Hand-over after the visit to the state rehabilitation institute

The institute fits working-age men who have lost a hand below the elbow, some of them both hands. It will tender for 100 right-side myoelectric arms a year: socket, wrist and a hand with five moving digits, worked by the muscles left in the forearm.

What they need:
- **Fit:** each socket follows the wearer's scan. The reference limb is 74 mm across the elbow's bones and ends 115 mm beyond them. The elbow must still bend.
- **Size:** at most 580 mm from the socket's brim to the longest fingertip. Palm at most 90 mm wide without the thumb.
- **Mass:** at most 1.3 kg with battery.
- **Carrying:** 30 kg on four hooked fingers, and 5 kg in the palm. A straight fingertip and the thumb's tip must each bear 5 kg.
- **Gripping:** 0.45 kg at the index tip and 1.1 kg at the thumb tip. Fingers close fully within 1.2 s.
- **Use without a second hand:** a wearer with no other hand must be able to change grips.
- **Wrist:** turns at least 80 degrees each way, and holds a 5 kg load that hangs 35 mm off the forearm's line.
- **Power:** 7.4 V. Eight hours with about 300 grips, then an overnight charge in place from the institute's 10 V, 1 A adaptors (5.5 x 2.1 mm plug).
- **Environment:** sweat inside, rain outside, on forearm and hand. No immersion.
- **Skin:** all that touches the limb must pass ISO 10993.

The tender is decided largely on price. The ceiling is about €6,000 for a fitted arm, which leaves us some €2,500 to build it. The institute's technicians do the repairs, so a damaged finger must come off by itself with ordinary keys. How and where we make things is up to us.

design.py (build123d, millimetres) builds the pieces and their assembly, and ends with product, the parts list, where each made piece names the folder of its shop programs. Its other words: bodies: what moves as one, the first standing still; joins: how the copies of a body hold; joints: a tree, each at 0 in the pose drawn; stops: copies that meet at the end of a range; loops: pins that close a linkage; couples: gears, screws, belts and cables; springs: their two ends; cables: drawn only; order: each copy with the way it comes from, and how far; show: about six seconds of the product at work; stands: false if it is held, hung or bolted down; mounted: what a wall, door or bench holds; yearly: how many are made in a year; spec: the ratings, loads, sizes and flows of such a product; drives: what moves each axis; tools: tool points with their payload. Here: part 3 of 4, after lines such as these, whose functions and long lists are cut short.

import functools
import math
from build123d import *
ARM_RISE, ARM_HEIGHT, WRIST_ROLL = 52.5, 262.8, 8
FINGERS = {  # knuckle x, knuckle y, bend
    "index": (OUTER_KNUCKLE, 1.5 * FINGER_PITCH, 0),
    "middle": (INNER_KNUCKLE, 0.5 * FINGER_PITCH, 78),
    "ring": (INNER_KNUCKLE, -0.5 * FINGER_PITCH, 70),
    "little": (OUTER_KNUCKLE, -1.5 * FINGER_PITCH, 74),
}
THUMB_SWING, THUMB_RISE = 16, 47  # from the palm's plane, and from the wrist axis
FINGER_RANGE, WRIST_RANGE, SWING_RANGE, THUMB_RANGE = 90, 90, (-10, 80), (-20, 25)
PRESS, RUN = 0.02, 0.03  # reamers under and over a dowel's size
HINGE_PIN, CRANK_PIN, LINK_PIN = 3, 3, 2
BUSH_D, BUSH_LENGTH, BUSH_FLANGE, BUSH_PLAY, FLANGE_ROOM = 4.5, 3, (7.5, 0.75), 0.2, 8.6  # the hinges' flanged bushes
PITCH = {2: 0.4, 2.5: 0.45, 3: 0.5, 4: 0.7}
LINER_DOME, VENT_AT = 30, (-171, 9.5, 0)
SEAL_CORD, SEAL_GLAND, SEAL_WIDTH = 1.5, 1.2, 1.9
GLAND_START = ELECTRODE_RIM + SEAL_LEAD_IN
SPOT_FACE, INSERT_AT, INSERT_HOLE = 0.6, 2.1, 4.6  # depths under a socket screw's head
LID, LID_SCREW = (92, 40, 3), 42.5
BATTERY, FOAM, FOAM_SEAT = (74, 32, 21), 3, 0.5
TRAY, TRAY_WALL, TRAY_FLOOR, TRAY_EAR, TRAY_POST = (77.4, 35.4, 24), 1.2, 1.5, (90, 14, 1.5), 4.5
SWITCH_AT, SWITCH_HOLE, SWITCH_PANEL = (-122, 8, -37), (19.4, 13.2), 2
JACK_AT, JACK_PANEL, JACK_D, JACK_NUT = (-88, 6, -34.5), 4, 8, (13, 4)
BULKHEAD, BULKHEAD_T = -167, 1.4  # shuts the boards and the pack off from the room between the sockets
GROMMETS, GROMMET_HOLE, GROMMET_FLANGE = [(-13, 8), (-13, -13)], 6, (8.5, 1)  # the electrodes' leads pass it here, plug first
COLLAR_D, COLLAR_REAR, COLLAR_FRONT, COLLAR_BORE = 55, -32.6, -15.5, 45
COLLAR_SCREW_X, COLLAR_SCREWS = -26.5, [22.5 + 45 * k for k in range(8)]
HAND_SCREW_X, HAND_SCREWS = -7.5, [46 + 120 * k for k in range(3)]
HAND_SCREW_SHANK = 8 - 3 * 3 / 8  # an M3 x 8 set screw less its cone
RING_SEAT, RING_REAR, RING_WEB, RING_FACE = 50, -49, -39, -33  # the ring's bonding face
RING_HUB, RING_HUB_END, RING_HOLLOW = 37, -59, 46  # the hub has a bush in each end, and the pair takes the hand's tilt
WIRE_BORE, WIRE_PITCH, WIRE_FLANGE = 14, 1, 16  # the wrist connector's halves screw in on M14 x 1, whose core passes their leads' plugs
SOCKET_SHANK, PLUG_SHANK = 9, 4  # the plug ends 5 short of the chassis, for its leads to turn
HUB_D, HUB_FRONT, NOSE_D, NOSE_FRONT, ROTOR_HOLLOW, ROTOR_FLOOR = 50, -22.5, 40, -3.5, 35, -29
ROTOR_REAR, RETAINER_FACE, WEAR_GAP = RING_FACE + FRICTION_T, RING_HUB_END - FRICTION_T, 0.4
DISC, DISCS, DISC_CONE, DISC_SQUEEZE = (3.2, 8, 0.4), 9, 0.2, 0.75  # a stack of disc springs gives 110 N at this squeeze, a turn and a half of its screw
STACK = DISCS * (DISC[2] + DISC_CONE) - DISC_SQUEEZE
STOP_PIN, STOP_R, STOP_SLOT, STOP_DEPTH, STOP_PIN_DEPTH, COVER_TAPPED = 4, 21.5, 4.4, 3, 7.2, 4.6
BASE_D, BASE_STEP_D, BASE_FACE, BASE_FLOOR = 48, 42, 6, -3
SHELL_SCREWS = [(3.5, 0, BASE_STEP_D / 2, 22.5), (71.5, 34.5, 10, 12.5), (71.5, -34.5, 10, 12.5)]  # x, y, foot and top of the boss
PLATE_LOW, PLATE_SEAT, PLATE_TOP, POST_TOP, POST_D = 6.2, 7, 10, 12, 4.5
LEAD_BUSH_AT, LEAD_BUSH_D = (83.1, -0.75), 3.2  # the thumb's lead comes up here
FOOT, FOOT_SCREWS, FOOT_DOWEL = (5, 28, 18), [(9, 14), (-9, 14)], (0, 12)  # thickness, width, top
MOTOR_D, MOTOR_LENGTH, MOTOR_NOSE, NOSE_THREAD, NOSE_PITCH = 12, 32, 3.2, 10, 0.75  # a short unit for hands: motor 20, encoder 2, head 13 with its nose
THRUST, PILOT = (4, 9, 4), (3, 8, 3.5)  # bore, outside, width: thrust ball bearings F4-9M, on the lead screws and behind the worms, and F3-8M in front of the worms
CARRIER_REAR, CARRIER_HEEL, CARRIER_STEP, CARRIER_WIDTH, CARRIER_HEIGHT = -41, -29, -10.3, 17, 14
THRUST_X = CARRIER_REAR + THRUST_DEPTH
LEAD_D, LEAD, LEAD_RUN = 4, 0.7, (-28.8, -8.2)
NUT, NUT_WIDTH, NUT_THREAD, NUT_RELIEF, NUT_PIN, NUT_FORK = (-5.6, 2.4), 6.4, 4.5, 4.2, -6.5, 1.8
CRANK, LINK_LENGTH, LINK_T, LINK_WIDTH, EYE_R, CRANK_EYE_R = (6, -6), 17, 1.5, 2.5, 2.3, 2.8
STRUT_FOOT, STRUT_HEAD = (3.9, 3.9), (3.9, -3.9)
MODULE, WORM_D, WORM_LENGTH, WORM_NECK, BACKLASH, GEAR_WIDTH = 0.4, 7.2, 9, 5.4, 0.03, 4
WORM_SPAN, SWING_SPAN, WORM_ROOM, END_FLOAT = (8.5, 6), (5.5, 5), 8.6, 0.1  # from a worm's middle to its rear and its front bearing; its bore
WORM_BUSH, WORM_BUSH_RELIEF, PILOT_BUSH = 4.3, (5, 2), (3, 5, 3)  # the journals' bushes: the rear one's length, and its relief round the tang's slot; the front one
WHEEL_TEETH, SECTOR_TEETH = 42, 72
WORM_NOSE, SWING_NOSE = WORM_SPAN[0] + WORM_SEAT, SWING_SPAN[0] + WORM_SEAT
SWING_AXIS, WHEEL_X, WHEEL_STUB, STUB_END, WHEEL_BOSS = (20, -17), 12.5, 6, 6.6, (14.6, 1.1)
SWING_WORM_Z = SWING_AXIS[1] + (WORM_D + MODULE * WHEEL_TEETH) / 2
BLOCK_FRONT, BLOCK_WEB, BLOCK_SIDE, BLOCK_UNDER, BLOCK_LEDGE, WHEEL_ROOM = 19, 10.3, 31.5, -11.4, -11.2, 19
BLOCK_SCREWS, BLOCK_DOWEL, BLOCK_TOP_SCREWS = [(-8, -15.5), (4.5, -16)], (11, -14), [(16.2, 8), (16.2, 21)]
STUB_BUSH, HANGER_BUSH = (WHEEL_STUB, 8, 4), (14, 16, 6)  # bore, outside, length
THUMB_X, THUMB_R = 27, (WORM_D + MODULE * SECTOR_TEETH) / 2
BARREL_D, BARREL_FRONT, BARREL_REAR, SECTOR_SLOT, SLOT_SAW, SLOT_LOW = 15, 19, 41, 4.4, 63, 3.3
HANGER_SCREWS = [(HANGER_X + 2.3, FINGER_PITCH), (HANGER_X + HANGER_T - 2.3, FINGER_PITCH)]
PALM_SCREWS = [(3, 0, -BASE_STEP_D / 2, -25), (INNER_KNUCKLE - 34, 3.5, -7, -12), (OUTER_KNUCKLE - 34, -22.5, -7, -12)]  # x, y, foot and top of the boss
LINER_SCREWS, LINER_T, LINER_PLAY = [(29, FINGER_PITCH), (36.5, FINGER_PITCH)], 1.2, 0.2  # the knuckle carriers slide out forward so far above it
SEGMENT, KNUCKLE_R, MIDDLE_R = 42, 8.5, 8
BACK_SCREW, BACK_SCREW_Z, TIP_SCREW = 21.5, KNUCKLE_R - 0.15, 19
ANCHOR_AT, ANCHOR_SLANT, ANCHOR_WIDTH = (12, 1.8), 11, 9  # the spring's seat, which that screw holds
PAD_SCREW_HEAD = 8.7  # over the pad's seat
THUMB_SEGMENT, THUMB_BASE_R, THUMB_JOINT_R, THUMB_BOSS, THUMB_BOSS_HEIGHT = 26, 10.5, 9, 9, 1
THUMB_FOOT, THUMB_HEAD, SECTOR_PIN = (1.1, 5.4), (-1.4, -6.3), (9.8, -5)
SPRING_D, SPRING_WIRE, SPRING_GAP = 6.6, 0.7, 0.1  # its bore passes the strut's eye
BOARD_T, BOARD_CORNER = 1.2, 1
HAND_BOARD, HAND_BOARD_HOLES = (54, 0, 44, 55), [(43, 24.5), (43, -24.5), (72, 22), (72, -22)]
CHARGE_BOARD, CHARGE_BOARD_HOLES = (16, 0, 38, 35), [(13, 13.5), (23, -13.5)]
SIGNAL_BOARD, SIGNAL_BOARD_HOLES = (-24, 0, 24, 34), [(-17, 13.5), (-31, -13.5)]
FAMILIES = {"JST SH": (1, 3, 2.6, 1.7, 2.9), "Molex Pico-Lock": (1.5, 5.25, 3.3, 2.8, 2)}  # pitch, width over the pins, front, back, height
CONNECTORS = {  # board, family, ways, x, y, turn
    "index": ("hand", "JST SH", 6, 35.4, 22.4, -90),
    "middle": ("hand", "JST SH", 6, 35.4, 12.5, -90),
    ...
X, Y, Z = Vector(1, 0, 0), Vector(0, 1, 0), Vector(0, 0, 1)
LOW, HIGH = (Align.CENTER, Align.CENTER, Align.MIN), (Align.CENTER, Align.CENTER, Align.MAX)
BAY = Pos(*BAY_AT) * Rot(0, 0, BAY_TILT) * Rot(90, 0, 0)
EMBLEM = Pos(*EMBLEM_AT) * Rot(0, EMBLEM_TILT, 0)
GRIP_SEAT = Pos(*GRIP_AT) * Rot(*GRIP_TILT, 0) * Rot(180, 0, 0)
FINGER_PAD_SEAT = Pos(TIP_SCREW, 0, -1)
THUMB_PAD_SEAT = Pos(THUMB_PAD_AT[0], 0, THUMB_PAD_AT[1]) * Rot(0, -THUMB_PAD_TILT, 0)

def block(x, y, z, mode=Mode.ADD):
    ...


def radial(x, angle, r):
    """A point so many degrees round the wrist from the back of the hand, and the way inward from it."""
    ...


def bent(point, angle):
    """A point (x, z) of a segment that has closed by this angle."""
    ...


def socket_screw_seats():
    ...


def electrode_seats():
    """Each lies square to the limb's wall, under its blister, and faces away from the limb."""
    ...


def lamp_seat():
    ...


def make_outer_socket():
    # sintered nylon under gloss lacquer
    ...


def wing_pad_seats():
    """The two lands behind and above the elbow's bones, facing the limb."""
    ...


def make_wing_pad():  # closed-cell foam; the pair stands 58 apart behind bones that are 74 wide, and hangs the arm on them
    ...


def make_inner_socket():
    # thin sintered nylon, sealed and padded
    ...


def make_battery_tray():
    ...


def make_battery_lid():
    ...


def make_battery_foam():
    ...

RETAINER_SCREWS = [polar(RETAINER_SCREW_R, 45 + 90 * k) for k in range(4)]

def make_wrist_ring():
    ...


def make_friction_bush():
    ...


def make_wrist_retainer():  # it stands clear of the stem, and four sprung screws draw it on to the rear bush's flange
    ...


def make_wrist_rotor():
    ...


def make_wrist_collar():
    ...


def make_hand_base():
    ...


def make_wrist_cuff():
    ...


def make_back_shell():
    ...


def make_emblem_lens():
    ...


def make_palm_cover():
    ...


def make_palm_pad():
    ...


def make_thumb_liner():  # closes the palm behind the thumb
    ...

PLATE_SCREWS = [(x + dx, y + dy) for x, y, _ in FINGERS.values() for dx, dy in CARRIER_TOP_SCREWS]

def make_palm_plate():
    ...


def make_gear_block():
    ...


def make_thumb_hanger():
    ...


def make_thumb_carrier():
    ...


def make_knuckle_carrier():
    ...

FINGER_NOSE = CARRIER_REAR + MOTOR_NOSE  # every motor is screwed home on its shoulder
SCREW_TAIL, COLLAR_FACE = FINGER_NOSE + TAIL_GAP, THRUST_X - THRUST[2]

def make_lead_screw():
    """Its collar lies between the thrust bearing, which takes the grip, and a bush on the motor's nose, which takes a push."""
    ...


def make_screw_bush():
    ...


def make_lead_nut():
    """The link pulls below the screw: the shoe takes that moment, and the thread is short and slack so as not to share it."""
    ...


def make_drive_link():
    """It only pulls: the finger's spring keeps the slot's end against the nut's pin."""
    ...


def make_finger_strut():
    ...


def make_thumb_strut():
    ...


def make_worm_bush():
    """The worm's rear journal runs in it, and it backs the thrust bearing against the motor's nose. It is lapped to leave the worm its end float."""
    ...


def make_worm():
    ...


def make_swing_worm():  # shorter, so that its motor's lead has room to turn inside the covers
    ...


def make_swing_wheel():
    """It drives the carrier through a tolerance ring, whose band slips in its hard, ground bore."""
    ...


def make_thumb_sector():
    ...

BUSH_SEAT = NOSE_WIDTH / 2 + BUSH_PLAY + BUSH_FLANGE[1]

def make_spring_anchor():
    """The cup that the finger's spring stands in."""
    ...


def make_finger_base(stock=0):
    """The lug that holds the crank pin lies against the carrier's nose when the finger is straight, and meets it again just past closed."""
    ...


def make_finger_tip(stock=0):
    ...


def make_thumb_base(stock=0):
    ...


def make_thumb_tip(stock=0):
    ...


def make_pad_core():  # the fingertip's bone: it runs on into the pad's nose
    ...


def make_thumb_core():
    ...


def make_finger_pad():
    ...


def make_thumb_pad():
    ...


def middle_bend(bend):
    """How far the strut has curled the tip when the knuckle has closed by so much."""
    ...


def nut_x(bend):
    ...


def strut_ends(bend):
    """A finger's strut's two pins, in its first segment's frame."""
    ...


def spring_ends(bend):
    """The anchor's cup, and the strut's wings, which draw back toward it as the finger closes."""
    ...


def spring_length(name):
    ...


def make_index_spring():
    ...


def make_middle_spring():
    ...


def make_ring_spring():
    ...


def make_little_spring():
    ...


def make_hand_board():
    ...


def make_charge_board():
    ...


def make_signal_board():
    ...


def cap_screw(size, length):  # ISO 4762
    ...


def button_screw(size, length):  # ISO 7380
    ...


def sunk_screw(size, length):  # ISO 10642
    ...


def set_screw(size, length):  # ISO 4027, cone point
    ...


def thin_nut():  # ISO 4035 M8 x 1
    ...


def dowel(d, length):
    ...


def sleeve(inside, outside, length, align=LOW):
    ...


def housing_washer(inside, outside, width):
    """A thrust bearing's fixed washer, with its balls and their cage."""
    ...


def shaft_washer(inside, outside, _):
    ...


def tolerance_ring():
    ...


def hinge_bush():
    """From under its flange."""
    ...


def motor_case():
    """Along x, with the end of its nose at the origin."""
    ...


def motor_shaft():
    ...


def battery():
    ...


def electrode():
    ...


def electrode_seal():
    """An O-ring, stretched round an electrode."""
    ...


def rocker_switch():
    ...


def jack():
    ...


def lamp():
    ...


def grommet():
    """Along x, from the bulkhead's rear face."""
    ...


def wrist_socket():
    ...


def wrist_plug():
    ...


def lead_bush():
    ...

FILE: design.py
def header(family, ways):
    """A board's side-entry socket, its mouth toward -y."""
    pitch, more, front, back, height = FAMILIES[family]
    half = (pitch * (ways - 1) + more) / 2
    with BuildPart() as part:
        block((-half, half), (-front, back), (0, height))
        block((1 - half, half - 1), (-front, 3 - front), (0.4, height - 0.4), Mode.SUBTRACT)
        block((1 - half, 1.5 - half), (-front, 3 - front), (0.4, 0.9))  # key
    return part.part


def plug(family, ways):
    pitch, more, front, _, height = FAMILIES[family]
    half = (pitch * (ways - 1) + more) / 2
    with BuildPart() as part:
        block((1 - half, half - 1), (-front, 3 - front), (0.39, height - 0.39))
        block((1 - half, 1.5 - half), (-front, 3 - front), (0.3, 0.9), Mode.SUBTRACT)
        block((0.5 - half, half - 0.5), (-front - 2, -front), (0.1, height))
    return part.part


# ================================================================ places
ARM = Pos(0, 0, ARM_HEIGHT) * Rot(0, -ARM_RISE, 0) * Rot(90, 0, 0)
HAND = ARM * Rot(-WRIST_ROLL, 0, 0)
ALONG_X, AGAINST_X, OVER, BACKWARD = Rot(0, 90, 0), Rot(0, -90, 0), Rot(180, 0, 0), Rot(0, 0, 180)
CARRIERS = [HAND * Pos(x, y, 0) for x, y, _ in FINGERS.values()]
BENDS = [bend for _, _, bend in FINGERS.values()]
NUTS = [carrier * Pos(nut_x(bend), 0, 0) for carrier, bend in zip(CARRIERS, BENDS)]
BASES = [carrier * Rot(0, bend, 0) for carrier, bend in zip(CARRIERS, BENDS)]
TIPS = [base * Pos(SEGMENT, 0, 0) * Rot(0, middle_bend(bend), 0) for base, bend in zip(BASES, BENDS)]
SWING = HAND * Pos(0, *SWING_AXIS) * Rot(-90 - THUMB_SWING, 0, 0)
THUMB_HINGE = SWING * Pos(THUMB_X, 0, THUMB_R)
THUMB_BASE = THUMB_HINGE * Rot(0, -THUMB_RISE, 0)
THUMB_TIP = THUMB_BASE * Pos(THUMB_SEGMENT, 0, 0)
WORMS = [SWING * Pos(THUMB_X, 0, 0) * Rot(0, 0, 180) * Rot(90, 0, 0), HAND * Pos(WHEEL_X, SWING_AXIS[0], SWING_WORM_Z) * Rot(0, 0, 90) * Rot(-90, 0, 0)]
DRIVES = [carrier * Pos(FINGER_NOSE, 0, 0) for carrier in CARRIERS] + [place * Pos(MOTOR_NOSE - nose, 0, 0) for place, nose in zip(WORMS, (WORM_NOSE, SWING_NOSE))]
REAR_THRUSTS = [place * Pos(-rear, 0, 0) * BACKWARD for place, (rear, _) in zip(WORMS, (WORM_SPAN, SWING_SPAN))]
FRONT_THRUSTS = [place * Pos(front, 0, 0) for place, (_, front) in zip(WORMS, (WORM_SPAN, SWING_SPAN))]
PADS = [tip * FINGER_PAD_SEAT for tip in TIPS] + [THUMB_TIP * THUMB_PAD_SEAT]
FIRSTS, SECONDS, DIGITS = BASES + [THUMB_BASE], TIPS + [THUMB_TIP], [*FINGERS, "thumb"]
TRAY_BOARDS = ARM * BAY * Pos(0, 0, -TRAY[2] - TRAY_POST) * OVER
BOARDS = {"hand": HAND * Pos(0, 0, POST_TOP), "charge": TRAY_BOARDS, "signal": TRAY_BOARDS}
HEADERS = {name: BOARDS[on] * Pos(x, y, BOARD_T) * Rot(0, 0, turn) for name, (on, _, _, x, y, turn) in CONNECTORS.items()}
KINDS = {
    "Motor": ("JST SH", 6), "Link": ("JST SH", 4), "Small": ("JST SH", 3), "Jack": ("JST SH", 2),
    "Harness": ("Molex Pico-Lock", 6), "Switch": ("Molex Pico-Lock", 4), "Battery": ("Molex Pico-Lock", 8),
}
PLUGGED = {kind: [name for name, row in CONNECTORS.items() if row[1:3] == sort] for kind, sort in KINDS.items()}


def across(frame, at, length):
    """For a pin that lies across a digit."""
    return frame * Pos(at[0], -length / 2, at[1]) * Rot(-90, 0, 0)


def spanning(frame, a, b, thickness):
    """For a link from one pin to another."""
    return frame * Pos(a[0], thickness / 2, a[1]) * Rot(0, -math.degrees(math.atan2(b[1] - a[1], b[0] - a[0])), 0) * Rot(90, 0, 0)


def spring_place(k):
    return spanning(BASES[k], *spring_ends(BENDS[k]), 0) * Pos(SPRING_GAP / 2, 0, 0) * ALONG_X


def facing(at, inward):
    """For a screw that points this way."""
    return Location(Plane(at, z_dir=-Vector(inward)))


def connectors(kind, make):
    shape = make(*KINDS[kind])
    return [HEADERS[name] * shape for name in PLUGGED[kind]]


STRUTS = [spanning(base, *strut_ends(bend), LINK_T) for base, bend in zip(BASES, BENDS)] + [spanning(THUMB_BASE, THUMB_FOOT, (THUMB_SEGMENT + THUMB_HEAD[0], THUMB_HEAD[1]), GEAR_WIDTH)]
LINKS = [spanning(carrier, (nut_x(bend), NUT_PIN), bent(CRANK, bend), LINK_T) for carrier, bend in zip(CARRIERS, BENDS)]
BUSHES = [first * Pos(x, 0, 0) * Rot(way * 90, 0, 0) * Pos(0, 0, BUSH_SEAT) for first, length in zip(FIRSTS, [SEGMENT] * 4 + [THUMB_SEGMENT]) for x in (0, length) for way in (1, -1)]
ANCHORS = [base * Pos(ANCHOR_AT[0], 0, ANCHOR_AT[1]) * Rot(0, ANCHOR_SLANT, 0) for base in BASES]
COLLAR_SEATS = [HAND * facing(*radial(COLLAR_SCREW_X, angle, COLLAR_D / 2)) for angle in COLLAR_SCREWS]

HAND_SEATS = [HAND * facing(*radial(HAND_SCREW_X, angle, NOSE_D / 2 + HAND_SCREW_SHANK)) for angle in HAND_SCREWS]
SOCKET_SEATS = [ARM * Location(seat) for seat in socket_screw_seats()]
ELECTRODE_SEATS, LAMP_SEAT = [ARM * seat for seat in electrode_seats()], ARM * Location(lamp_seat())

if __name__ == "__main__":
    carrier, screw, nut, drive_link, finger_strut = make_knuckle_carrier(), make_lead_screw(), make_lead_nut(), make_drive_link(), make_finger_strut()
    base, tip, finger_pad, core, worm_bush = make_finger_base(), make_finger_tip(), make_finger_pad(), make_pad_core(), make_worm_bush()
    anchor, screw_bush, wing_pad, friction_bush = make_spring_anchor(), make_screw_bush(), make_wing_pad(), make_friction_bush()
    case, shaft, sensor, seal, bush, stack = motor_case(), motor_shaft(), electrode(), electrode_seal(), hinge_bush(), sleeve(*DISC[:2], STACK)
    thrust_in, thrust_out, pilot_in, pilot_out = shaft_washer(*THRUST), housing_washer(*THRUST), shaft_washer(*PILOT), housing_washer(*PILOT)
    pilot_bush, lead_grommet = sleeve(PILOT_BUSH[0] + RUN, *PILOT_BUSH[1:]), grommet()
    pin_3x16, pin_3x14, pin_3x10, pin_2x14, pin_2x10, pin_2x6 = dowel(3, 16), dowel(3, 14), dowel(3, 10), dowel(2, 14), dowel(2, 10), dowel(2, 6)
    cap_2x5, cap_2x8, cap_3x10, cap_3x40, set_3x8 = cap_screw(2, 5), cap_screw(2, 8), cap_screw(3, 10), cap_screw(3, 40), set_screw(3, 8)
    sunk_2x4, sunk_2x6, sunk_2x8, sunk_2x10, sunk_25x8 = sunk_screw(2, 4), sunk_screw(2, 6), sunk_screw(2, 8), sunk_screw(2, 10), sunk_screw(2.5, 8)
    button_3x8, button_4x6 = button_screw(3, 8), button_screw(4, 6)
    insert_2, insert_25, insert_4 = sleeve(2, 3, 3, HIGH), sleeve(2.5, 3.5, 4, HIGH), sleeve(4, 5, 4, HIGH)
    assembly = Compound(children=[
        ARM * make_outer_socket(),  # Outer socket-1
        ARM * make_inner_socket(),  # Inner socket-1
        *[ARM * seat * wing_pad for seat in wing_pad_seats()],  # Wing pad
        *[seat * Pos(0, 0, -INSERT_AT) * insert_4 for seat in SOCKET_SEATS],  # Socket insert
        *[seat * button_4x6 for seat in SOCKET_SEATS],  # Socket screw
        *[seat * sensor for seat in ELECTRODE_SEATS],  # Electrode
        *[seat * Pos(0, 0, GLAND_START + SEAL_WIDTH / 2) * seal for seat in ELECTRODE_SEATS],  # Electrode seal
        ARM * Pos(VENT_AT) * ALONG_X * Cylinder(6, 0.4, align=LOW),  # Vent membrane-1
        *[ARM * Pos(BULKHEAD, *spot) * lead_grommet for spot in GROMMETS],  # Lead grommet
        LAMP_SEAT * lamp(),  # Charging lamp-1
        ARM * Pos(SWITCH_AT) * OVER * rocker_switch(),  # Power switch-1
        ARM * Pos(JACK_AT) * OVER * jack(),  # Charging jack-1
        ARM * Pos(JACK_AT) * Pos(0, 0, JACK_PANEL) * thin_nut(),  # Jack nut-1
        ARM * BAY * make_battery_tray(),  # Battery tray-1
        ARM * BAY * Pos(0, 0, TRAY_FLOOR - TRAY[2]) * battery(),  # Battery-1
        ARM * BAY * Pos(0, 0, FOAM_SEAT) * make_battery_foam(),  # Battery foam-1
        ARM * BAY * make_battery_lid(),  # Battery lid-1
        *[ARM * BAY * Pos(x, 0, -TRAY_EAR[2]) * insert_25 for x in (-LID_SCREW, LID_SCREW)],  # Lid insert
        *[ARM * BAY * Pos(x, 0, LID[2]) * sunk_25x8 for x in (-LID_SCREW, LID_SCREW)],  # Lid screw
        TRAY_BOARDS * make_charge_board(),  # Charge board-1
        TRAY_BOARDS * make_signal_board(),  # Signal board-1
        *[TRAY_BOARDS * Pos(*spot) * insert_2 for spot in CHARGE_BOARD_HOLES + SIGNAL_BOARD_HOLES],  # Tray insert
        *[TRAY_BOARDS * Pos(*spot, BOARD_T) * cap_2x5 for spot in CHARGE_BOARD_HOLES + SIGNAL_BOARD_HOLES],  # Tray screw
        HAND * make_wrist_ring(),  # Wrist ring-1
        *[HAND * place * friction_bush for place in (Pos(), Pos(RING_FACE + RING_HUB_END, 0, 0) * BACKWARD)],  # Friction bush
        HAND * Pos(RETAINER_FACE, 0, 0) * AGAINST_X * make_wrist_retainer(),  # Wrist retainer-1
        *[HAND * Pos(ROTOR_FLOOR, y, z) * ALONG_X * stack for y, z in RETAINER_SCREWS],  # Disc spring stack
        *[HAND * Pos(ROTOR_FLOOR + STACK, y, z) * ALONG_X * cap_3x40 for y, z in RETAINER_SCREWS],  # Retainer screw
        HAND * make_wrist_rotor(),  # Wrist rotor-1
        HAND * Pos(ROTOR_REAR - 3.5, 0, STOP_R) * ALONG_X * dowel(STOP_PIN, 10),  # Stop pin-1
        HAND * wrist_socket(),  # Wrist socket-1
        HAND * wrist_plug(),  # Wrist plug-1
        HAND * make_wrist_collar(),  # Wrist collar-1
        *[seat * button_3x8 for seat in COLLAR_SEATS],  # Collar screw
        HAND * make_wrist_cuff(),  # Wrist cuff-1
        HAND * make_hand_base(),  # Hand base-1
        *[seat * set_3x8 for seat in HAND_SEATS],  # Hand screw
        *[HAND * Pos(BASE_FACE - 6, *spot) * ALONG_X * pin_3x10 for spot in (FOOT_DOWEL, BLOCK_DOWEL)],  # Base dowel
        HAND * make_palm_plate(),  # Palm plate-1
        HAND * Pos(*LEAD_BUSH_AT, PLATE_TOP) * lead_bush(),  # Lead bush-1
        HAND * make_gear_block(),  # Gear block-1
        *[HAND * Pos(BASE_FACE + FOOT[0], *spot) * ALONG_X * cap_3x10 for spot in FOOT_SCREWS],  # Chassis screw
        *[HAND * Pos(BLOCK_WEB, *spot) * ALONG_X * cap_3x10 for spot in BLOCK_SCREWS],  # Chassis screw
        *[HAND * Pos(*spot, PLATE_TOP) * cap_2x8 for spot in BLOCK_TOP_SCREWS],  # Block screw
        *[HAND * Pos(*spot, PLATE_TOP) * sunk_2x8 for spot in HANGER_SCREWS],  # Hanger screw
        *[HAND * Pos(*spot, PLATE_TOP) * sunk_2x6 for spot in PLATE_SCREWS],  # Carrier screw
        *[place * carrier for place in CARRIERS],  # Knuckle carrier
        *[place * case for place in DRIVES[:4]],  # Finger gearmotor
        *[place * shaft for place in DRIVES[:4]],  # Finger gearmotor shaft
        *[place * case for place in DRIVES[4:]],  # Thumb gearmotor
        *[place * shaft for place in DRIVES[4:]],  # Thumb gearmotor shaft
        *[place * worm_bush for place in DRIVES[4:]],  # Worm bush
        *[place * thrust_out for place in REAR_THRUSTS],  # Thrust bearing outer
        *[place * thrust_in for place in REAR_THRUSTS],  # Thrust bearing inner
        *[place * screw for place in CARRIERS],  # Lead screw
        *[place * screw_bush for place in DRIVES[:4]],  # Screw bush
        *[place * Pos(COLLAR_FACE, 0, 0) * thrust_out for place in CARRIERS],  # Screw bearing outer
        *[place * Pos(COLLAR_FACE, 0, 0) * thrust_in for place in CARRIERS],  # Screw bearing inner
        *[place * nut for place in NUTS],  # Lead nut
        *[across(place, (0, NUT_PIN), 6) * pin_2x6 for place in NUTS],  # Nut pin
        *[place * drive_link for place in LINKS],  # Drive link
        *[place * finger_strut for place in STRUTS[:4]],  # Finger strut
        *[place * base for place in BASES],  # Finger base
        *[place * tip for place in TIPS],  # Finger tip
        *[place * finger_pad for place in PADS[:4]],  # Finger pad
        *[place * core for place in PADS[:4]],  # Pad core
        PADS[4] * make_thumb_core(),  # Thumb core-1
        *[place * Pos(0, 0, PAD_SCREW_HEAD) * sunk_2x10 for place in PADS],  # Pad screw
        *[place * Pos(BACK_SCREW, 0, BACK_SCREW_Z) * sunk_2x4 for place in BASES],  # Spring screw
        *[place * anchor for place in ANCHORS],  # Spring anchor
        *[place * bush for place in BUSHES],  # Hinge bush
        *[across(place, (0, 0), 16) * pin_3x16 for place in FIRSTS],  # Knuckle pin
        *[across(place, (0, 0), 16) * pin_3x16 for place in SECONDS],  # Middle pin
        *[across(place, at, 14) * pin_3x14 for place, at in zip(FIRSTS, [CRANK] * 4 + [SECTOR_PIN])],  # Crank pin
        *[across(place, at, 10) * pin_2x10 for place, at in zip(CARRIERS + [THUMB_BASE], [STRUT_FOOT] * 4 + [THUMB_FOOT])],  # Foot pin
        *[across(place, at, 14) * pin_2x14 for place, at in zip(SECONDS, [STRUT_HEAD] * 4 + [THUMB_HEAD])],  # Head pin
        spring_place(0) * make_index_spring(),  # Index spring-1
        spring_place(1) * make_middle_spring(),  # Middle spring-1
        spring_place(2) * make_ring_spring(),  # Ring spring-1
        spring_place(3) * make_little_spring(),  # Little spring-1
        WORMS[0] * make_worm(),  # Worm-1
        WORMS[1] * make_swing_worm(),  # Swing worm-1
        *[place * pilot_out for place in FRONT_THRUSTS],  # Pilot bearing outer
        *[place * pilot_in for place in FRONT_THRUSTS],  # Pilot bearing inner
        *[place * Pos(PILOT[2], 0, 0) * ALONG_X * pilot_bush for place in FRONT_THRUSTS],  # Pilot bush
        SWING * make_thumb_carrier(),  # Thumb carrier-1
        SWING * Pos(WHEEL_X, 0, 0) * make_swing_wheel(),  # Swing wheel-1
        SWING * Pos(WHEEL_X - GEAR_WIDTH / 2, 0, 0) * ALONG_X * tolerance_ring(),  # Tolerance ring-1
        HAND * Pos(BLOCK_WEB + 0.1, *SWING_AXIS) * AGAINST_X * sleeve(*STUB_BUSH),  # Stub bush-1
        HAND * make_thumb_hanger(),  # Thumb hanger-1
        HAND * Pos(BARREL_REAR + 0.1, *SWING_AXIS) * ALONG_X * sleeve(*HANGER_BUSH),  # Hanger bush-1
        THUMB_HINGE * Rot(90, 0, 0) * make_thumb_sector(),  # Thumb sector-1
        STRUTS[4] * make_thumb_strut(),  # Thumb strut-1
        THUMB_BASE * make_thumb_base(),  # Thumb base-1
        THUMB_TIP * make_thumb_tip(),  # Thumb tip-1
        PADS[4] * make_thumb_pad(),  # Thumb pad-1
        HAND * make_thumb_liner(),  # Thumb liner-1
        *[HAND * Pos(*spot, PLATE_LOW) * insert_2 for spot in LINER_SCREWS],  # Liner insert
        *[HAND * Pos(*spot, PLATE_TOP) * sunk_2x6 for spot in LINER_SCREWS],  # Liner screw
        BOARDS["hand"] * make_hand_board(),  # Hand board-1
        *[BOARDS["hand"] * Pos(*spot, BOARD_T) * cap_2x5 for spot in HAND_BOARD_HOLES],  # Board screw
        *connectors("Motor", header),  # Motor header
        *connectors("Motor", plug),  # Motor plug
        *connectors("Link", header),  # Link header
        *connectors("Link", plug),  # Link plug
        *connectors("Small", header),  # Small header
        *connectors("Small", plug),  # Small plug
        *connectors("Jack", header),  # Jack header
        *connectors("Jack", plug),  # Jack plug
        *connectors("Harness", header),  # Harness header
        *connectors("Harness", plug),  # Harness plug
        *connectors("Switch", header),  # Switch header
        *connectors("Switch", plug),  # Switch plug
        *connectors("Battery", header),  # Battery header
        *connectors("Battery", plug),  # Battery plug
        HAND * make_palm_cover(),  # Palm cover-1
        HAND * GRIP_SEAT * make_palm_pad(),  # Palm pad-1
        *[HAND * Pos(x, y, top) * OVER * cap_2x8 for x, y, _, top in PALM_SCREWS],  # Palm screw
        HAND * make_back_shell(),  # Back shell-1
        HAND * EMBLEM * Pos(0, 0, -2.9) * AGAINST_X * make_emblem_lens(),  # Emblem lens-1
        *[HAND * Pos(x, y, top) * cap_2x5 for x, y, _, top in SHELL_SCREWS],  # Shell screw
    ])


# ================================================================ product
def at(frame, x=0, y=0, z=0):
    return [round(v, 4) for v in (frame * Pos(x, y, z)).position]


def way(frame, x=0, y=0, z=0):
    return [round(v, 6) for v in (frame * Pos(x, y, z)).position - frame.position]


def copies(name, count, first=1):
    return [f"{name}-{first + k}" for k in range(count)]


def put(names, frame, direction, travel):
    return {"put": [names] if isinstance(names, str) else names, "from": way(frame, *direction), "travel": travel}


def group(name, first, *steps):
    return {"group": name, "steps": [{"put": [first]}, *steps]}


def screwed(name, frames, travel=12, first=1):
    return [put(f"{name}-{first + k}", frame, Z, travel) for k, frame in enumerate(frames)]


def bearing(name, n):
    return [f"{name} bearing outer-{n}", f"{name} bearing inner-{n}"]


def fitted_worm(name, worm_, n):
    """Both its thrust bearings are pressed on at the bench, where an anvil backs it."""
    return group(name, worm_, put(bearing("Thrust", n), WORMS[n - 1], -X, 10), put(bearing("Pilot", n), WORMS[n - 1], X, 8))


def motor(n):
    """The case and the shaft of drive 1 to 6."""
    kind, k = ("Finger", n) if n <= 4 else ("Thumb", n - 4)
    return [f"{kind} gearmotor-{k}", f"{kind} gearmotor shaft-{k}"]


def on_board(*boards):
    """The headers and plugs of these boards, with their keys in CONNECTORS."""
    return [(f"{kind} header-{k + 1}", f"{kind} plug-{k + 1}", name) for kind, names in PLUGGED.items() for k, name in enumerate(names) if CONNECTORS[name][0] in boards]


def made(material, finish, *names):
    return {name: {"folder": name.lower().replace(" ", "_"), "material": material, "finish": finish} for name in names}


def bought(what, *names, **more):
    return {name: {"bought": what, **more} for name in names}


def thread(male, d, pitch, start, end):
    return {"male": male, "d": d, "pitch": pitch, "from": list(start), "to": list(end)}


GEARMOTOR = "12 mm coreless gear motor 7.4 V 3 W 17000 rpm, {}:1 two-stage planetary head, encoder"
GROOVED = {"finish": "blackened steel", "material": "stainless steel 303"}
pieces = {
    **made("PA12", "#1b1b1d paint", "Outer socket"),
    **made("PA12", "#151516 paint", "Inner socket"),
    **made("PA12", "#151516 plastic", "Battery tray", "Battery lid", "Palm cover", "Thumb liner"),
    **made("PA12", "#26272a plastic", "Wrist cuff", "Finger base", "Finger tip", "Thumb base", "Thumb tip"),
    **made("PA12", "#ebe8e8 paint", "Back shell"),
    **made("acrylic", "#1d6fd0 plastic", "Emblem lens"),
    **made("silicone", "#34363b rubber", "Finger pad"),
    **made("silicone", "#686c75 rubber", "Thumb pad"),
    **made("rubber NBR", "black rubber", "Palm pad"),
    **made("foam", "dark grey foam", "Battery foam", "Wing pad"),
    **made("acetal (POM)", "black plastic", "Friction bush"),
    **made("aluminium 6061-T6", "#232427 anodised", "Wrist ring", "Wrist collar", "Thumb hanger", "Thumb carrier", "Gear block", "Knuckle carrier"),
    **made("aluminium 6061-T6", "aluminium", "Wrist rotor", "Hand base", "Spring anchor", "Pad core", "Thumb core", "Thumb strut"),
    **made("aluminium 7075-T6", "#c4c6c8 anodised", "Palm plate", "Wrist retainer"),
    **made("stainless steel 303", "stainless steel", "Lead screw"),
    **made("stainless steel 420", "stainless steel", "Worm", "Swing worm"),
    **made("alloy steel 42CrMo4", "blackened steel", "Swing wheel", "Thumb sector"),  # hard, as teeth that are hobbed without a throat meet the worm at a point
    **made("phosphor bronze", "#2a2624 blackened", "Finger strut"),
    **made("spring steel", "zinc steel", *[f"{name.title()} spring" for name in FINGERS]),  # music wire
    **made("phosphor bronze", "bronze", "Lead nut", "Worm bush", "Screw bush", "Drive link"),
    **made("FR4", "green plastic", "Hand board", "Charge board", "Signal board"),
    **bought("thrust ball bearing F3-8M, 3 x 8 x 3.5, static rating 590 N", "Pilot bearing outer", "Pilot bearing inner", finish="steel", material="steel"),
    **bought("oiled sintered bronze bush 3 x 5 x 3", "Pilot bush", finish="bronze", material="sintered bronze"),
    **bought("tolerance ring AN 10 x 4, torque limiter, slips at 1.3 to 1.9 N m", "Tolerance ring", finish="stainless steel", material="stainless spring steel 301", grams=0.2),
    **bought("thrust ball bearing F4-9M, 4 x 9 x 4, static rating 640 N", "Screw bearing outer", "Screw bearing inner", "Thrust bearing outer", "Thrust bearing inner", finish="steel", material="steel"),
    **bought("flanged polymer plain bush 3 x 4.5 x 3, flange 7.5 x 0.75", "Hinge bush", finish="dark grey plastic", material="PA6-GF30"),
    **bought("polymer plain bush 6 x 8 x 4", "Stub bush", finish="dark grey plastic", material="acetal (POM)"),
    **bought("polymer plain bush 14 x 16 x 6", "Hanger bush", finish="dark grey plastic", material="acetal (POM)"),
    **bought("stack of 9 disc springs 8 x 3.2 x 0.4 in series, DIN 2093, 5.4 free", "Disc spring stack", finish="blackened steel", material="spring steel", grams=1.2),
    **bought("ISO2338 3x16", "Knuckle pin", finish="blackened steel"),
    **bought("centre-grooved pin 3 x 16, ISO 8743", "Middle pin", **GROOVED),
    **bought("half-length grooved pin 3 x 14, ISO 8745", "Crank pin", **GROOVED),
    **bought("half-length grooved pin 2 x 14, ISO 8745", "Head pin", **GROOVED),
    **bought("ISO2338 3x10", "Base dowel"),
    **bought("ISO2338 4x10", "Stop pin"),
    **bought("ISO2338 2x10", "Foot pin"),  # shut in by the cheeks of the first segment
    **bought("ISO2338 2x6", "Nut pin"),
    **bought("ISO7380 M4x6", "Socket screw", finish="stainless steel"),
    **bought("ISO7380 M3x8", "Collar screw", finish="blackened steel"),
    **bought("cone-point set screw M3 x 8, ISO 4027", "Hand screw", finish="blackened steel", material="steel", threads=[thread(True, 3, PITCH[3], (0, 0, 0), (0, 0, -HAND_SCREW_SHANK))]),
    **bought("ISO4762 M3x10", "Chassis screw"),
    **bought("ISO4762 M2x5", "Shell screw", "Board screw", "Tray screw", finish="blackened steel"),
    **bought("ISO4762 M3x40", "Retainer screw"),  # with a nylon patch, so that they keep their setting
    **bought("ISO4762 M2x8", "Palm screw", "Block screw", finish="blackened steel"),
    **bought("ISO10642 M2x4", "Spring screw", finish="stainless steel"),
    **bought("ISO10642 M2x6", "Carrier screw", "Liner screw", finish="stainless steel"),
    **bought("ISO10642 M2x8", "Hanger screw", finish="blackened steel"),  # class 10.9
    **bought("ISO10642 M2x10", "Pad screw", finish="stainless steel"),
    **bought("ISO10642 M2.5x8", "Lid screw", finish="blackened steel"),
    **bought("INSERT M4x4", "Socket insert"),
    **bought("INSERT M2.5x4", "Lid insert"),
    **bought("INSERT M2x3", "Tray insert", "Liner insert"),
    **bought("split oblong bush for a flat lead, 6.4 x 2.4 inside, 7.4 x 3.4 x 3", "Lead bush", finish="black rubber", material="rubber EPDM"),
    **bought("split grommet for a 1.5 lead, in a hole of 6", "Lead grommet", finish="black rubber", material="silicone"),
    **bought("panel lamp for a hole of 5, red and green LED 2 V 20 mA, common anode, with potted lead", "Charging lamp", finish="grey plastic", material="PC", grams=0.6),
    **bought("O-ring 26 x 1.5, silicone", "Electrode seal", finish="black rubber", material="silicone"),
    **bought("self-adhesive vent, 12 across, membrane on a polyester ring", "Vent membrane", finish="white plastic", material="PET", grams=0.1),
    **bought("JACK 5.5x2.1", "Charging jack"),
    **bought("ISO4035 M8x1", "Jack nut"),
    **bought("snap-in rocker switch 19 x 13, 24 V 10 A, splashproof", "Power switch", finish="black plastic", material="PA6", grams=4),
    **bought("lithium polymer battery 2S 7.4 V 2200 mAh 8 A with protection and thermistor", "Battery", finish="blue plastic", grams=98),
    **bought("active myoelectric electrode 27 x 18, 3.3 V", "Electrode", finish="grey plastic", material="ABS", grams=4.5),
    **bought("coaxial wrist connector socket, 4 poles, 8 A, with potted lead", "Wrist socket", finish="black plastic", material="PA6", grams=4, threads=[thread(True, WIRE_BORE, WIRE_PITCH, (ROTOR_FLOOR, 0, 0), (ROTOR_FLOOR - SOCKET_SHANK, 0, 0))]),
    **bought("coaxial wrist connector plug, 4 poles, 8 A, with potted lead", "Wrist plug", finish="black plastic", material="PA6", grams=5, threads=[thread(True, WIRE_BORE, WIRE_PITCH, (BASE_FLOOR, 0, 0), (BASE_FLOOR + PLUG_SHANK, 0, 0))]),
}
for kind, ratio in (("Finger", 16), ("Thumb", 28)):
    nose = thread(True, NOSE_THREAD, NOSE_PITCH, (-MOTOR_NOSE, 0, 0), (0, 0, 0))
    pieces |= bought(GEARMOTOR.format(ratio), f"{kind} gearmotor", finish="steel", material="steel", grams=17, threads=[nose])
    pieces |= bought(GEARMOTOR.format(ratio), f"{kind} gearmotor shaft", finish="steel", material="steel", grams=0.5)
for kind, (family, ways) in KINDS.items():
    pieces |= bought(f"{family} header, {ways} ways", f"{kind} header", finish="white plastic", material="PA6", grams=0.3)
    pieces |= bought(f"{family} plug, {ways} ways", f"{kind} plug", finish="white plastic", material="PA6", grams=0.2)
pieces["Lead screw"]["threads"] = [thread(True, LEAD_D, LEAD, (LEAD_RUN[0], 0, 0), (LEAD_RUN[1], 0, 0))]
pieces["Lead nut"]["threads"] = [thread(False, LEAD_D, LEAD, (NUT[1] - NUT_THREAD, 0, 0), (NUT[1], 0, 0))]

bodies = {
    "socket": ["Outer socket-1"],
    "hand": [
        "Wrist rotor-1", "Wrist retainer-1", *copies("Disc spring stack", 4), "Stop pin-1", "Wrist socket-1", "Wrist plug-1", "Wrist collar-1", "Wrist cuff-1",
        "Hand base-1", "Palm plate-1", "Lead bush-1", "Gear block-1", "Thumb hanger-1", "Stub bush-1", "Hanger bush-1", "Thumb liner-1", "Hand board-1",
        "Palm cover-1", "Palm pad-1", "Back shell-1", "Emblem lens-1", "Pilot bearing outer-2", "Pilot bush-2",
        *copies("Retainer screw", 4), *copies("Collar screw", 8), *copies("Hand screw", 3), *copies("Base dowel", 2), *copies("Chassis screw", 4),
        *copies("Block screw", 2), *copies("Hanger screw", 2), *copies("Carrier screw", 8), *copies("Liner insert", 2), *copies("Liner screw", 2), *copies("Board screw", 4),
        *copies("Palm screw", 3), *copies("Shell screw", 3), *copies("Knuckle carrier", 4), *copies("Knuckle pin", 4), *copies("Foot pin", 4),
        *[motor(n)[0] for n in (1, 2, 3, 4, 6)], *copies("Screw bush", 4), *copies("Screw bearing outer", 4), "Worm bush-2", "Thrust bearing outer-2",
        *[copy for header_, plug_, _ in on_board("hand") for copy in (header_, plug_)],
    ],
    "thumb carrier": ["Thumb carrier-1", "Swing wheel-1", "Tolerance ring-1", motor(5)[0], "Worm bush-1", "Pilot bush-1", "Thrust bearing outer-1", "Pilot bearing outer-1", "Knuckle pin-5", "Foot pin-5"],
    "thumb worm": ["Worm-1", motor(5)[1], "Thrust bearing inner-1", "Pilot bearing inner-1"],
    "swing worm": ["Swing worm-1", motor(6)[1], "Thrust bearing inner-2", "Pilot bearing inner-2"],
}
joins = [
    ["Wrist ring-1", "Outer socket-1", "glue"], *[[copy, "Wrist ring-1", "press"] for copy in copies("Friction bush", 2)], ["Stop pin-1", "Wrist rotor-1", "press"],
    ["Vent membrane-1", "Inner socket-1", "glue"], ["Power switch-1", "Outer socket-1", "snap"], ["Charging lamp-1", "Outer socket-1", "glue"],
    ["Battery foam-1", "Battery lid-1", "glue"], ["Palm pad-1", "Palm cover-1", "glue"], ["Emblem lens-1", "Back shell-1", "glue"],
    ["Lead bush-1", "Palm plate-1", "press"], ["Stub bush-1", "Gear block-1", "press"], ["Hanger bush-1", "Thumb hanger-1", "press"],
    *[[f"{kind} bearing inner-{n}", shaft_, "press"] for kind in ("Pilot", "Thrust") for n, shaft_ in ((1, "Worm-1"), (2, "Swing worm-1"))],
    ["Pilot bush-1", "Thumb carrier-1", "press"], ["Pilot bush-2", "Gear block-1", "press"],
    *[[copy, "Inner socket-1", "press"] for copy in copies("Socket insert", 4) + copies("Electrode seal", 2)],
    *[[f"Electrode-{n}", f"Electrode seal-{n}", "press"] for n in (1, 2)],
    *[[copy, "Outer socket-1", "press"] for copy in copies("Lid insert", 2) + copies("Lead grommet", 2)],
    *[[copy, "Battery tray-1", "press"] for copy in copies("Tray insert", 4)],
    *[[copy, "Thumb liner-1", "press"] for copy in copies("Liner insert", 2)],
    *[[copy, "Hand base-1", "press"] for copy in copies("Base dowel", 2)],
    *[["Tolerance ring-1", copy, "press"] for copy in ("Thumb carrier-1", "Swing wheel-1")],
    *[[copy, "Inner socket-1", "glue"] for copy in copies("Wing pad", 2)],
    ["Crank pin-5", "Thumb sector-1", "press"],
]
for header_, plug_, name in on_board(*BOARDS):
    joins += [[header_, f"{CONNECTORS[name][0].title()} board-1", "solder"], [plug_, header_, "press"]]


def hinge(name, on, moves, frame, spot=(0, 0), axis=Y, **more):
    return {"name": name, "type": "hinge", "on": on, "moves": moves, "at": at(frame, spot[0], 0, spot[1]), "axis": way(frame, *axis), **more}


def loop(a, b, frame, spot):
    return {"between": [a, b], "at": at(frame, spot[0], 0, spot[1]), "axis": way(frame, *Y)}


# A motor gives 2 mN m rated and 4 at its 1 A limit; the heads pass 80 %, and greased bronze on steel rubs with 0.1.
# Finger: 26 mN m at 1060 rpm -> M4 x 0.7 screw (35 %), 80 N -> shoe (82 %) and pins (94 %), 62 N -> crank of 5.8 to 8.5 mm. The 12 mm take 1 s;
#   at the limit, less its spring, the tip pushes with 5.5 N when straight and 12 N in a pinch. The screw's thrust bearing (640 N static) takes 160 N of a stalled grip
#   and 380 N of a 30 kg load on four hooked fingers. The spring (435 to 730 MPa, a safety of 1.2 for millions of strokes) opens the finger with 40 to 62 N mm
#   against 12 of weight and 5 of friction: a straight finger stays on its stop to about 3 g, and gives way to a knock on its back.
#   To open, the nut runs 0.3 on past straight, so that the link is slack and a load on the straight finger goes into its stops.
# Thumb: 45 mN m at 610 rpm -> worm (31 %) of 72 or 42 to 1; at the limit the tip pushes with 18 N, and each worm thrusts with 139 N on a bearing of 590 or 640 static.
#   Sideways, the tolerance ring lets the thumb swing away at 19 to 34 N (226 N on the teeth at most), as far as a flat of its flange, which bears 100 N with 68 MPa.
#   In flexion 49 N at the tip's end give 570 MPa at the root of teeth that yield at 1400, and 370 N of thrust.
#   Encoders are zeroed at a quarter of the current: a finger's at the end of the shoe's track, the thumb's closed on its carrier, and the swing's on its flange, again after a slip.
# Screws (lead angle 3.6 degrees) and worms (3.2) lock themselves, so there is no brake.
# Wrist: 4 x 110 N on two acetal faces of 17 mm mean radius hold 3 N m at a friction of 0.2, and 1.8 at 0.12; 5 kg in the palm ask 1.7.
#   0.1 of wear costs an eighth; the four screws are set from the front, with the hand taken off.
#   The two bushes, 20 apart, take the tilt: 30 kg on hooked fingers (8.5 N m) press them with 16 MPa at most, and a lean of 200 N on the palm (24 N m) with 32.
joints = [
    hinge("wrist", "socket", "hand", HAND, (RING_FACE, 0), X, range=[-WRIST_RANGE, WRIST_RANGE], holds_by=["Wrist rotor-1", "Friction bush-1"]),
    hinge("thumb swing", "hand", "thumb carrier", SWING, (THUMB_X, 0), -X, range=list(SWING_RANGE)),
    hinge("swing worm", "hand", "swing worm", WORMS[1], axis=X),
    hinge("thumb", "thumb carrier", "thumb base", THUMB_BASE, range=list(THUMB_RANGE)),
    hinge("thumb worm", "thumb carrier", "thumb worm", WORMS[0], axis=X),
    hinge("thumb tip", "thumb base", "thumb tip", THUMB_TIP),
    hinge("thumb strut", "thumb carrier", "thumb strut", THUMB_BASE, THUMB_FOOT),
]
loops = [loop("thumb strut", "thumb tip", THUMB_TIP, THUMB_HEAD)]
couples = [
    {"follows": "swing worm", "drive": "thumb swing", "ratio": -WHEEL_TEETH, "between": ["Swing worm-1", "Swing wheel-1"]},
    {"follows": "thumb worm", "drive": "thumb", "ratio": -SECTOR_TEETH, "between": ["Worm-1", "Thumb sector-1"]},
]
drives = [
    {"joint": "thumb", "by": motor(5), "rated": 1.0, "peak": 2.0, "speed": 50},
    {"joint": "thumb swing", "by": motor(6), "rated": 0.58, "peak": 1.17, "speed": 86},
]
stops = [{"joint": "wrist", "at": end, "between": ["Stop pin-1", "Wrist ring-1"]} for end in (-WRIST_RANGE, WRIST_RANGE)]
stops += [{"joint": "thumb swing", "at": end, "between": ["Thumb carrier-1", "Gear block-1"]} for end in SWING_RANGE]
springs, order = [], []

for k, name in enumerate(DIGITS):
    n, thumb, first, second = k + 1, name == "thumb", FIRSTS[k], SECONDS[k]
    holder, base_, tip_, strut_, pad_ = [f"Thumb {part}-1" for part in ("carrier", "base", "tip", "strut", "pad")] if thumb else [f"Knuckle carrier-{n}", *[f"Finger {part}-{n}" for part in ("base", "tip", "strut", "pad")]]
    bushes, core_ = copies("Hinge bush", 4, 4 * k + 1), "Thumb core-1" if thumb else f"Pad core-{n}"
    bodies[f"{name} base"] = [base_, *bushes, f"Crank pin-{n}"] + ["Thumb sector-1"] * thumb
    bodies[f"{name} tip"] = [tip_, pad_, core_, *[f"{part}-{n}" for part in ("Pad screw", "Middle pin", "Head pin")]]
    bodies[f"{name} strut"] = [strut_]
    joins += [[copy, base_, "press"] for copy in (*bushes, f"Crank pin-{n}")]
    joins += [[f"{pin}-{n}", tip_, "press"] for pin in ("Middle pin", "Head pin")]
    joins += [[f"{pin}-{n}", holder, "press"] for pin in ("Knuckle pin", "Foot pin")] + [[pad_, core_, "overmould"]]
    bushing = [{"put": [copy], "path": [way(first, y=y * BUSH_LENGTH), way(first, x=x)]} for copy, (x, y) in zip(bushes, ((-15, 1), (-15, -1), (15, 1), (15, -1)))]
    order += [
        group(f"{name} pad", core_, put(pad_, PADS[k], -Z, 12)),  # moulded on the primed core, not put on
        group(f"{name} tip", tip_, put(f"@{name} pad", PADS[k], -Z, 20), put(f"Pad screw-{n}", PADS[k], Z, 16)),
    ]
    hinging = [put(f"Knuckle pin-{n}", first, Y, 20), put(f"Crank pin-{n}", first, Y, 20)]  # a stepped punch that lands on the cheek sets each pin
    tipping = [put(f"@{name} tip", first, X, 35), put(f"Middle pin-{n}", first, Y, 20), put(f"Head pin-{n}", first, Y, 20)]
    seating, footing = put(f"@{name} base", first, X - Z * 0.06, 60), put(f"Foot pin-{n}", first, Y, 14)
    if thumb:
        order += [
            group("thumb base", base_, *bushing),
            fitted_worm("thumb worm", "Worm-1", 1),
            group("hanger", "Thumb hanger-1", put("Hanger bush-1", HAND, -X, 8)),
            group("swing wheel", "Swing wheel-1", put("Tolerance ring-1", SWING, X, 7)),
            group(
                "thumb", holder, put("Pilot bush-1", SWING, X, 34), put("@thumb worm", SWING, X, 34), put("Worm bush-1", SWING, X, 9), put(motor(5), SWING, X, 10),
                put("@swing wheel", SWING, -X, 10), put("@hanger", SWING, X, 42), put("Thumb sector-1", SWING, Z, 26), put(strut_, STRUTS[k], X, 12), footing, seating, *hinging, *tipping,
            ),
        ]
        continue
    frame, bend = CARRIERS[k], BENDS[k]
    bodies[f"{name} base"] += [f"Spring anchor-{n}", f"Spring screw-{n}", f"{name.title()} spring-1"]
    bodies[f"{name} screw"] = [f"{part}-{n}" for part in ("Lead screw", "Finger gearmotor shaft", "Screw bearing inner")]
    bodies[f"{name} nut"] = [f"Lead nut-{n}", f"Nut pin-{n}"]
    bodies[f"{name} link"] = [f"Drive link-{n}"]
    joins += [[f"Nut pin-{n}", f"Lead nut-{n}", "press"], [f"Screw bearing inner-{n}", f"Lead screw-{n}", "press"]]
    springs.append({"copy": f"{name.title()} spring-1", "from": [f"{name} base", at(spring_place(k))], "to": [f"{name} strut", at(spring_place(k), z=spring_length(name))]})
    stops.append({"joint": name, "at": -bend, "between": [base_, holder]})
    joints += [
        hinge(name, "hand", f"{name} base", frame, range=[-bend, FINGER_RANGE - bend]),
        hinge(f"{name} tip", f"{name} base", f"{name} tip", second),
        hinge(f"{name} strut", "hand", f"{name} strut", frame, STRUT_FOOT),
        {"name": f"{name} nut", "type": "slide", "on": "hand", "moves": f"{name} nut", "at": at(NUTS[k]), "axis": way(frame, *X), "range": [nut_x(end) - nut_x(bend) for end in (FINGER_RANGE, 0)]},
        hinge(f"{name} link", f"{name} nut", f"{name} link", NUTS[k], (0, NUT_PIN)),
        hinge(f"{name} screw", "hand", f"{name} screw", frame, (THRUST_X - THRUST[2] / 2, 0), X),
    ]
    loops += [loop(f"{name} strut", f"{name} tip", second, STRUT_HEAD), loop(f"{name} link", f"{name} base", first, CRANK)]
    couples.append({"follows": f"{name} screw", "drive": f"{name} nut", "ratio": -360 / LEAD, "between": [f"Lead screw-{n}", f"Lead nut-{n}"]})
    drives.append({"joint": name, "by": motor(n), "rated": 0.36, "peak": 0.72, "speed": 90})
    foot_x, foot_z = bent(STRUT_FOOT, -bend)
    short = foot_x + math.sqrt((KNUCKLE_R + LINK_PIN / 2 + 0.1) ** 2 - foot_z**2)  # the first segment waits so far short of home while the strut's foot is pinned
    threading = [way(ANCHORS[k], x=-2), way(STRUTS[k], y=-(STRUTS[k].inverse() * ANCHORS[k]).position.Y), way(STRUTS[k], x=-30)]  # over the strut's foot
    order += [
        group(f"{name} strut", strut_, put(f"{name.title()} spring-1", spring_place(k), -Z, 38), {"put": [f"Spring anchor-{n}"], "path": threading}),
        group(f"{name} base", base_, *bushing, put(f"@{name} strut", first, X - Z * 0.15, 58)),
        group(f"{name} screw", f"Lead screw-{n}", put(bearing("Screw", n), frame, X, 32)),
        group(
            name, holder, put(f"Lead nut-{n}", frame, Z, 18), put(f"@{name} screw", frame, -X, 38), put(f"Screw bush-{n}", frame, -X, 8), put(motor(n), frame, -X, 10),
            put(f"Drive link-{n}", frame, -Z, 8), put(f"Nut pin-{n}", frame, Y, 14), seating, {**footing, "aside": {copy: way(first, x=short) for copy in (base_, *bushes)}},
            *hinging, put(f"Spring screw-{n}", first, Z, 10), *tipping,
        ),
    ]


def populated(name):
    return group(f"{name} board", f"{name.title()} board-1", put([header_ for header_, _, _ in on_board(name)], BOARDS[name], Z, 5))


def plugged(*names):
    return [put(plug_, HEADERS[name], -Y, 3.5) for _, plug_, name in on_board(*BOARDS) if name in names]


order += [
    *map(populated, BOARDS),
    fitted_worm("swing worm", "Swing worm-1", 2),
    group("gear block", "Gear block-1", put("Stub bush-1", HAND, X, 15), put("Pilot bush-2", HAND, -Y, 32)),
    group("palm cover", "Palm cover-1", put("Palm pad-1", HAND * GRIP_SEAT, Z, 5)),
    group("liner", "Thumb liner-1", put(copies("Liner insert", 2), HAND, Z, 5)),
    group("back shell", "Back shell-1", put("Emblem lens-1", HAND * EMBLEM, -Z, 30)),
    group(
        "hand", "Hand base-1", put("Wrist plug-1", HAND, -X, 20), put(copies("Base dowel", 2), HAND, X, 8),
        put("Palm plate-1", HAND, X, 8), put(copies("Chassis screw", 2), HAND, X, 12),
        {"put": ["@gear block"], "path": [way(HAND, x=6), way(HAND, z=-30)]}, put(copies("Chassis screw", 2, 3), HAND, X, 12), put(copies("Block screw", 2), HAND, Z, 12),
        *[step for k, name in enumerate(FINGERS) for step in (put(f"@{name}", HAND, -Z, 20), put(copies("Carrier screw", 2, 2 * k + 1), HAND, Z, 10))],
        put("@liner", HAND, -Z, 20), put(copies("Liner screw", 2), HAND, Z, 10),
        put("@swing worm", HAND, -Y, 32),  # still free of its motor, it gives way as the wheel's slanted teeth slide into it
        {"put": ["@thumb"], "path": [way(HAND, x=5), way(HAND, z=-22), way(HAND, y=40, z=-10)]}, put(copies("Hanger screw", 2), HAND, Z, 10),
        put("Worm bush-2", HAND, -Y, 9), put(motor(6), HAND, -Y, 10),
        put("Lead bush-1", HAND, Z, 5), put("@hand board", HAND, Z, 10), put(copies("Board screw", 4), HAND, Z, 8), *plugged(*DIGITS, "swing", "hand power"),
        {"put": ["@palm cover"], "path": [way(HAND, z=-12), way(HAND, x=-7, z=-10), way(HAND, x=-14, y=-90, z=-8)]}, put(copies("Palm screw", 3), HAND, -Z, 25),
        put("@back shell", HAND, Z, 35), put(copies("Shell screw", 3), HAND, Z, 12), put("Wrist cuff-1", HAND, -X, 32),
    ),
    group("rotor", "Wrist rotor-1", put("Stop pin-1", HAND, -X, 6), put("Wrist socket-1", HAND, X, 35)),
    group(
        "wrist", "Wrist ring-1", put("Friction bush-1", HAND, X, 10), put("Friction bush-2", HAND, -X, 10), put("@rotor", HAND, X, 30),
        put("Wrist retainer-1", HAND, -X, 15), put(copies("Disc spring stack", 4), HAND, X, 30), put(copies("Retainer screw", 4), HAND, X, 65),
    ),
    group("inner socket", "Inner socket-1", *screwed("Socket insert", SOCKET_SEATS, 6), put("Vent membrane-1", ARM, X, 3), *screwed("Wing pad", [ARM * seat for seat in wing_pad_seats()], 8)),
    *[group(f"electrode {k + 1}", f"Electrode-{k + 1}", put(f"Electrode seal-{k + 1}", seat, Z, 10)) for k, seat in enumerate(ELECTRODE_SEATS)],
    group("lid", "Battery lid-1", put("Battery foam-1", ARM * BAY, -Z, 5)),
    {"put": ["Outer socket-1"]},
    put("@wrist", HAND, X, 32), put(copies("Lid insert", 2), ARM * BAY, Z, 8),
    put("@inner socket", ARM, (-1, 0.14, 0), 150), *screwed("Socket screw", SOCKET_SEATS),
    *[{"put": [f"@electrode {k + 1}"], "path": [way(seat, z=-20), way(ARM, -130, 25)]} for k, seat in enumerate(ELECTRODE_SEATS)],
    *[{"put": [copy], "path": [way(ARM, x=6), way(ARM, x=30), way(ARM, y=-45)]} for copy in copies("Lead grommet", 2)], put("Charging lamp-1", LAMP_SEAT, Z, 12),
    put("Power switch-1", ARM, -Z, 20), {"put": ["Jack nut-1"], "path": [way(ARM, z=25), way(ARM, -12, -60)]}, put("Charging jack-1", ARM, -Z, 16),
    group(  # the tray lies beside its opening, within reach of the leads that hang out of it
        "tray", "Battery tray-1", put(copies("Tray insert", 4), TRAY_BOARDS, Z, 5), put("@charge board", TRAY_BOARDS, Z, 5), put("@signal board", TRAY_BOARDS, Z, 5),
        put(copies("Tray screw", 4), TRAY_BOARDS, Z, 8), put("Battery-1", ARM * BAY, Z, 26),
        *plugged("link out", "link in", "outer electrode", "inner electrode", "jack", "lamp", "switch", "arm power"), *plugged("battery"),
    ),
    put("@tray", ARM * BAY, Z, 40), put("@lid", ARM * BAY, Z, 6), put(copies("Lid screw", 2), ARM * BAY, Z, 12),
    put("Wrist collar-1", HAND, X, 32), *screwed("Collar screw", COLLAR_SEATS),
    put("@hand", HAND, X, 28), *screwed("Hand screw", HAND_SEATS),
]


def via(on, frame, spot, heading):
    return [on, at(frame, *spot), way(frame, *Vector(heading).normalized())]


def in_hand(spot, heading):
    return via("hand", HAND, spot, heading)


def in_arm(spot, heading):
    return via("socket", ARM, spot, heading)


def in_bay(spot, heading):
    return via("socket", ARM * BAY, spot, heading)


def plug_end(name, sense, across=0):
    """Where a lead leaves its plug (sense 1) or enters it (-1)."""
    on, family = CONNECTORS[name][:2]
    _, _, front, _, height = FAMILIES[family]
    return via("hand" if on == "hand" else "socket", HEADERS[name], (across, -front - 2, height / 2), (0, -sense, 0))


def lead(d, colour, *through):
    return {"d": d, "finish": f"{colour} plastic", "through": list(through)}


def finger_lead(name):
    x, y, _ = FINGERS[name]
    rear, aim = x + CARRIER_REAR - MOTOR_LENGTH, CONNECTORS[name][4]
    lean = (0, (aim - y) / 16, 1)
    return lead(
        1.2, "grey", in_hand((rear, y, 1.5), -X), in_hand((rear - 4.8, y + (aim - y) * 0.15, 6.3), lean),
        in_hand((rear - 4.8, y + (aim - y) * 0.35, 9.6), lean), plug_end(name, -1),
    )


SWING_MOTOR_REAR = SWING_AXIS[0] - SWING_NOSE - MOTOR_LENGTH
HARNESS = [(-1, "red"), (0, "yellow"), (1, "black")]  # supply, bus and return, two cores each
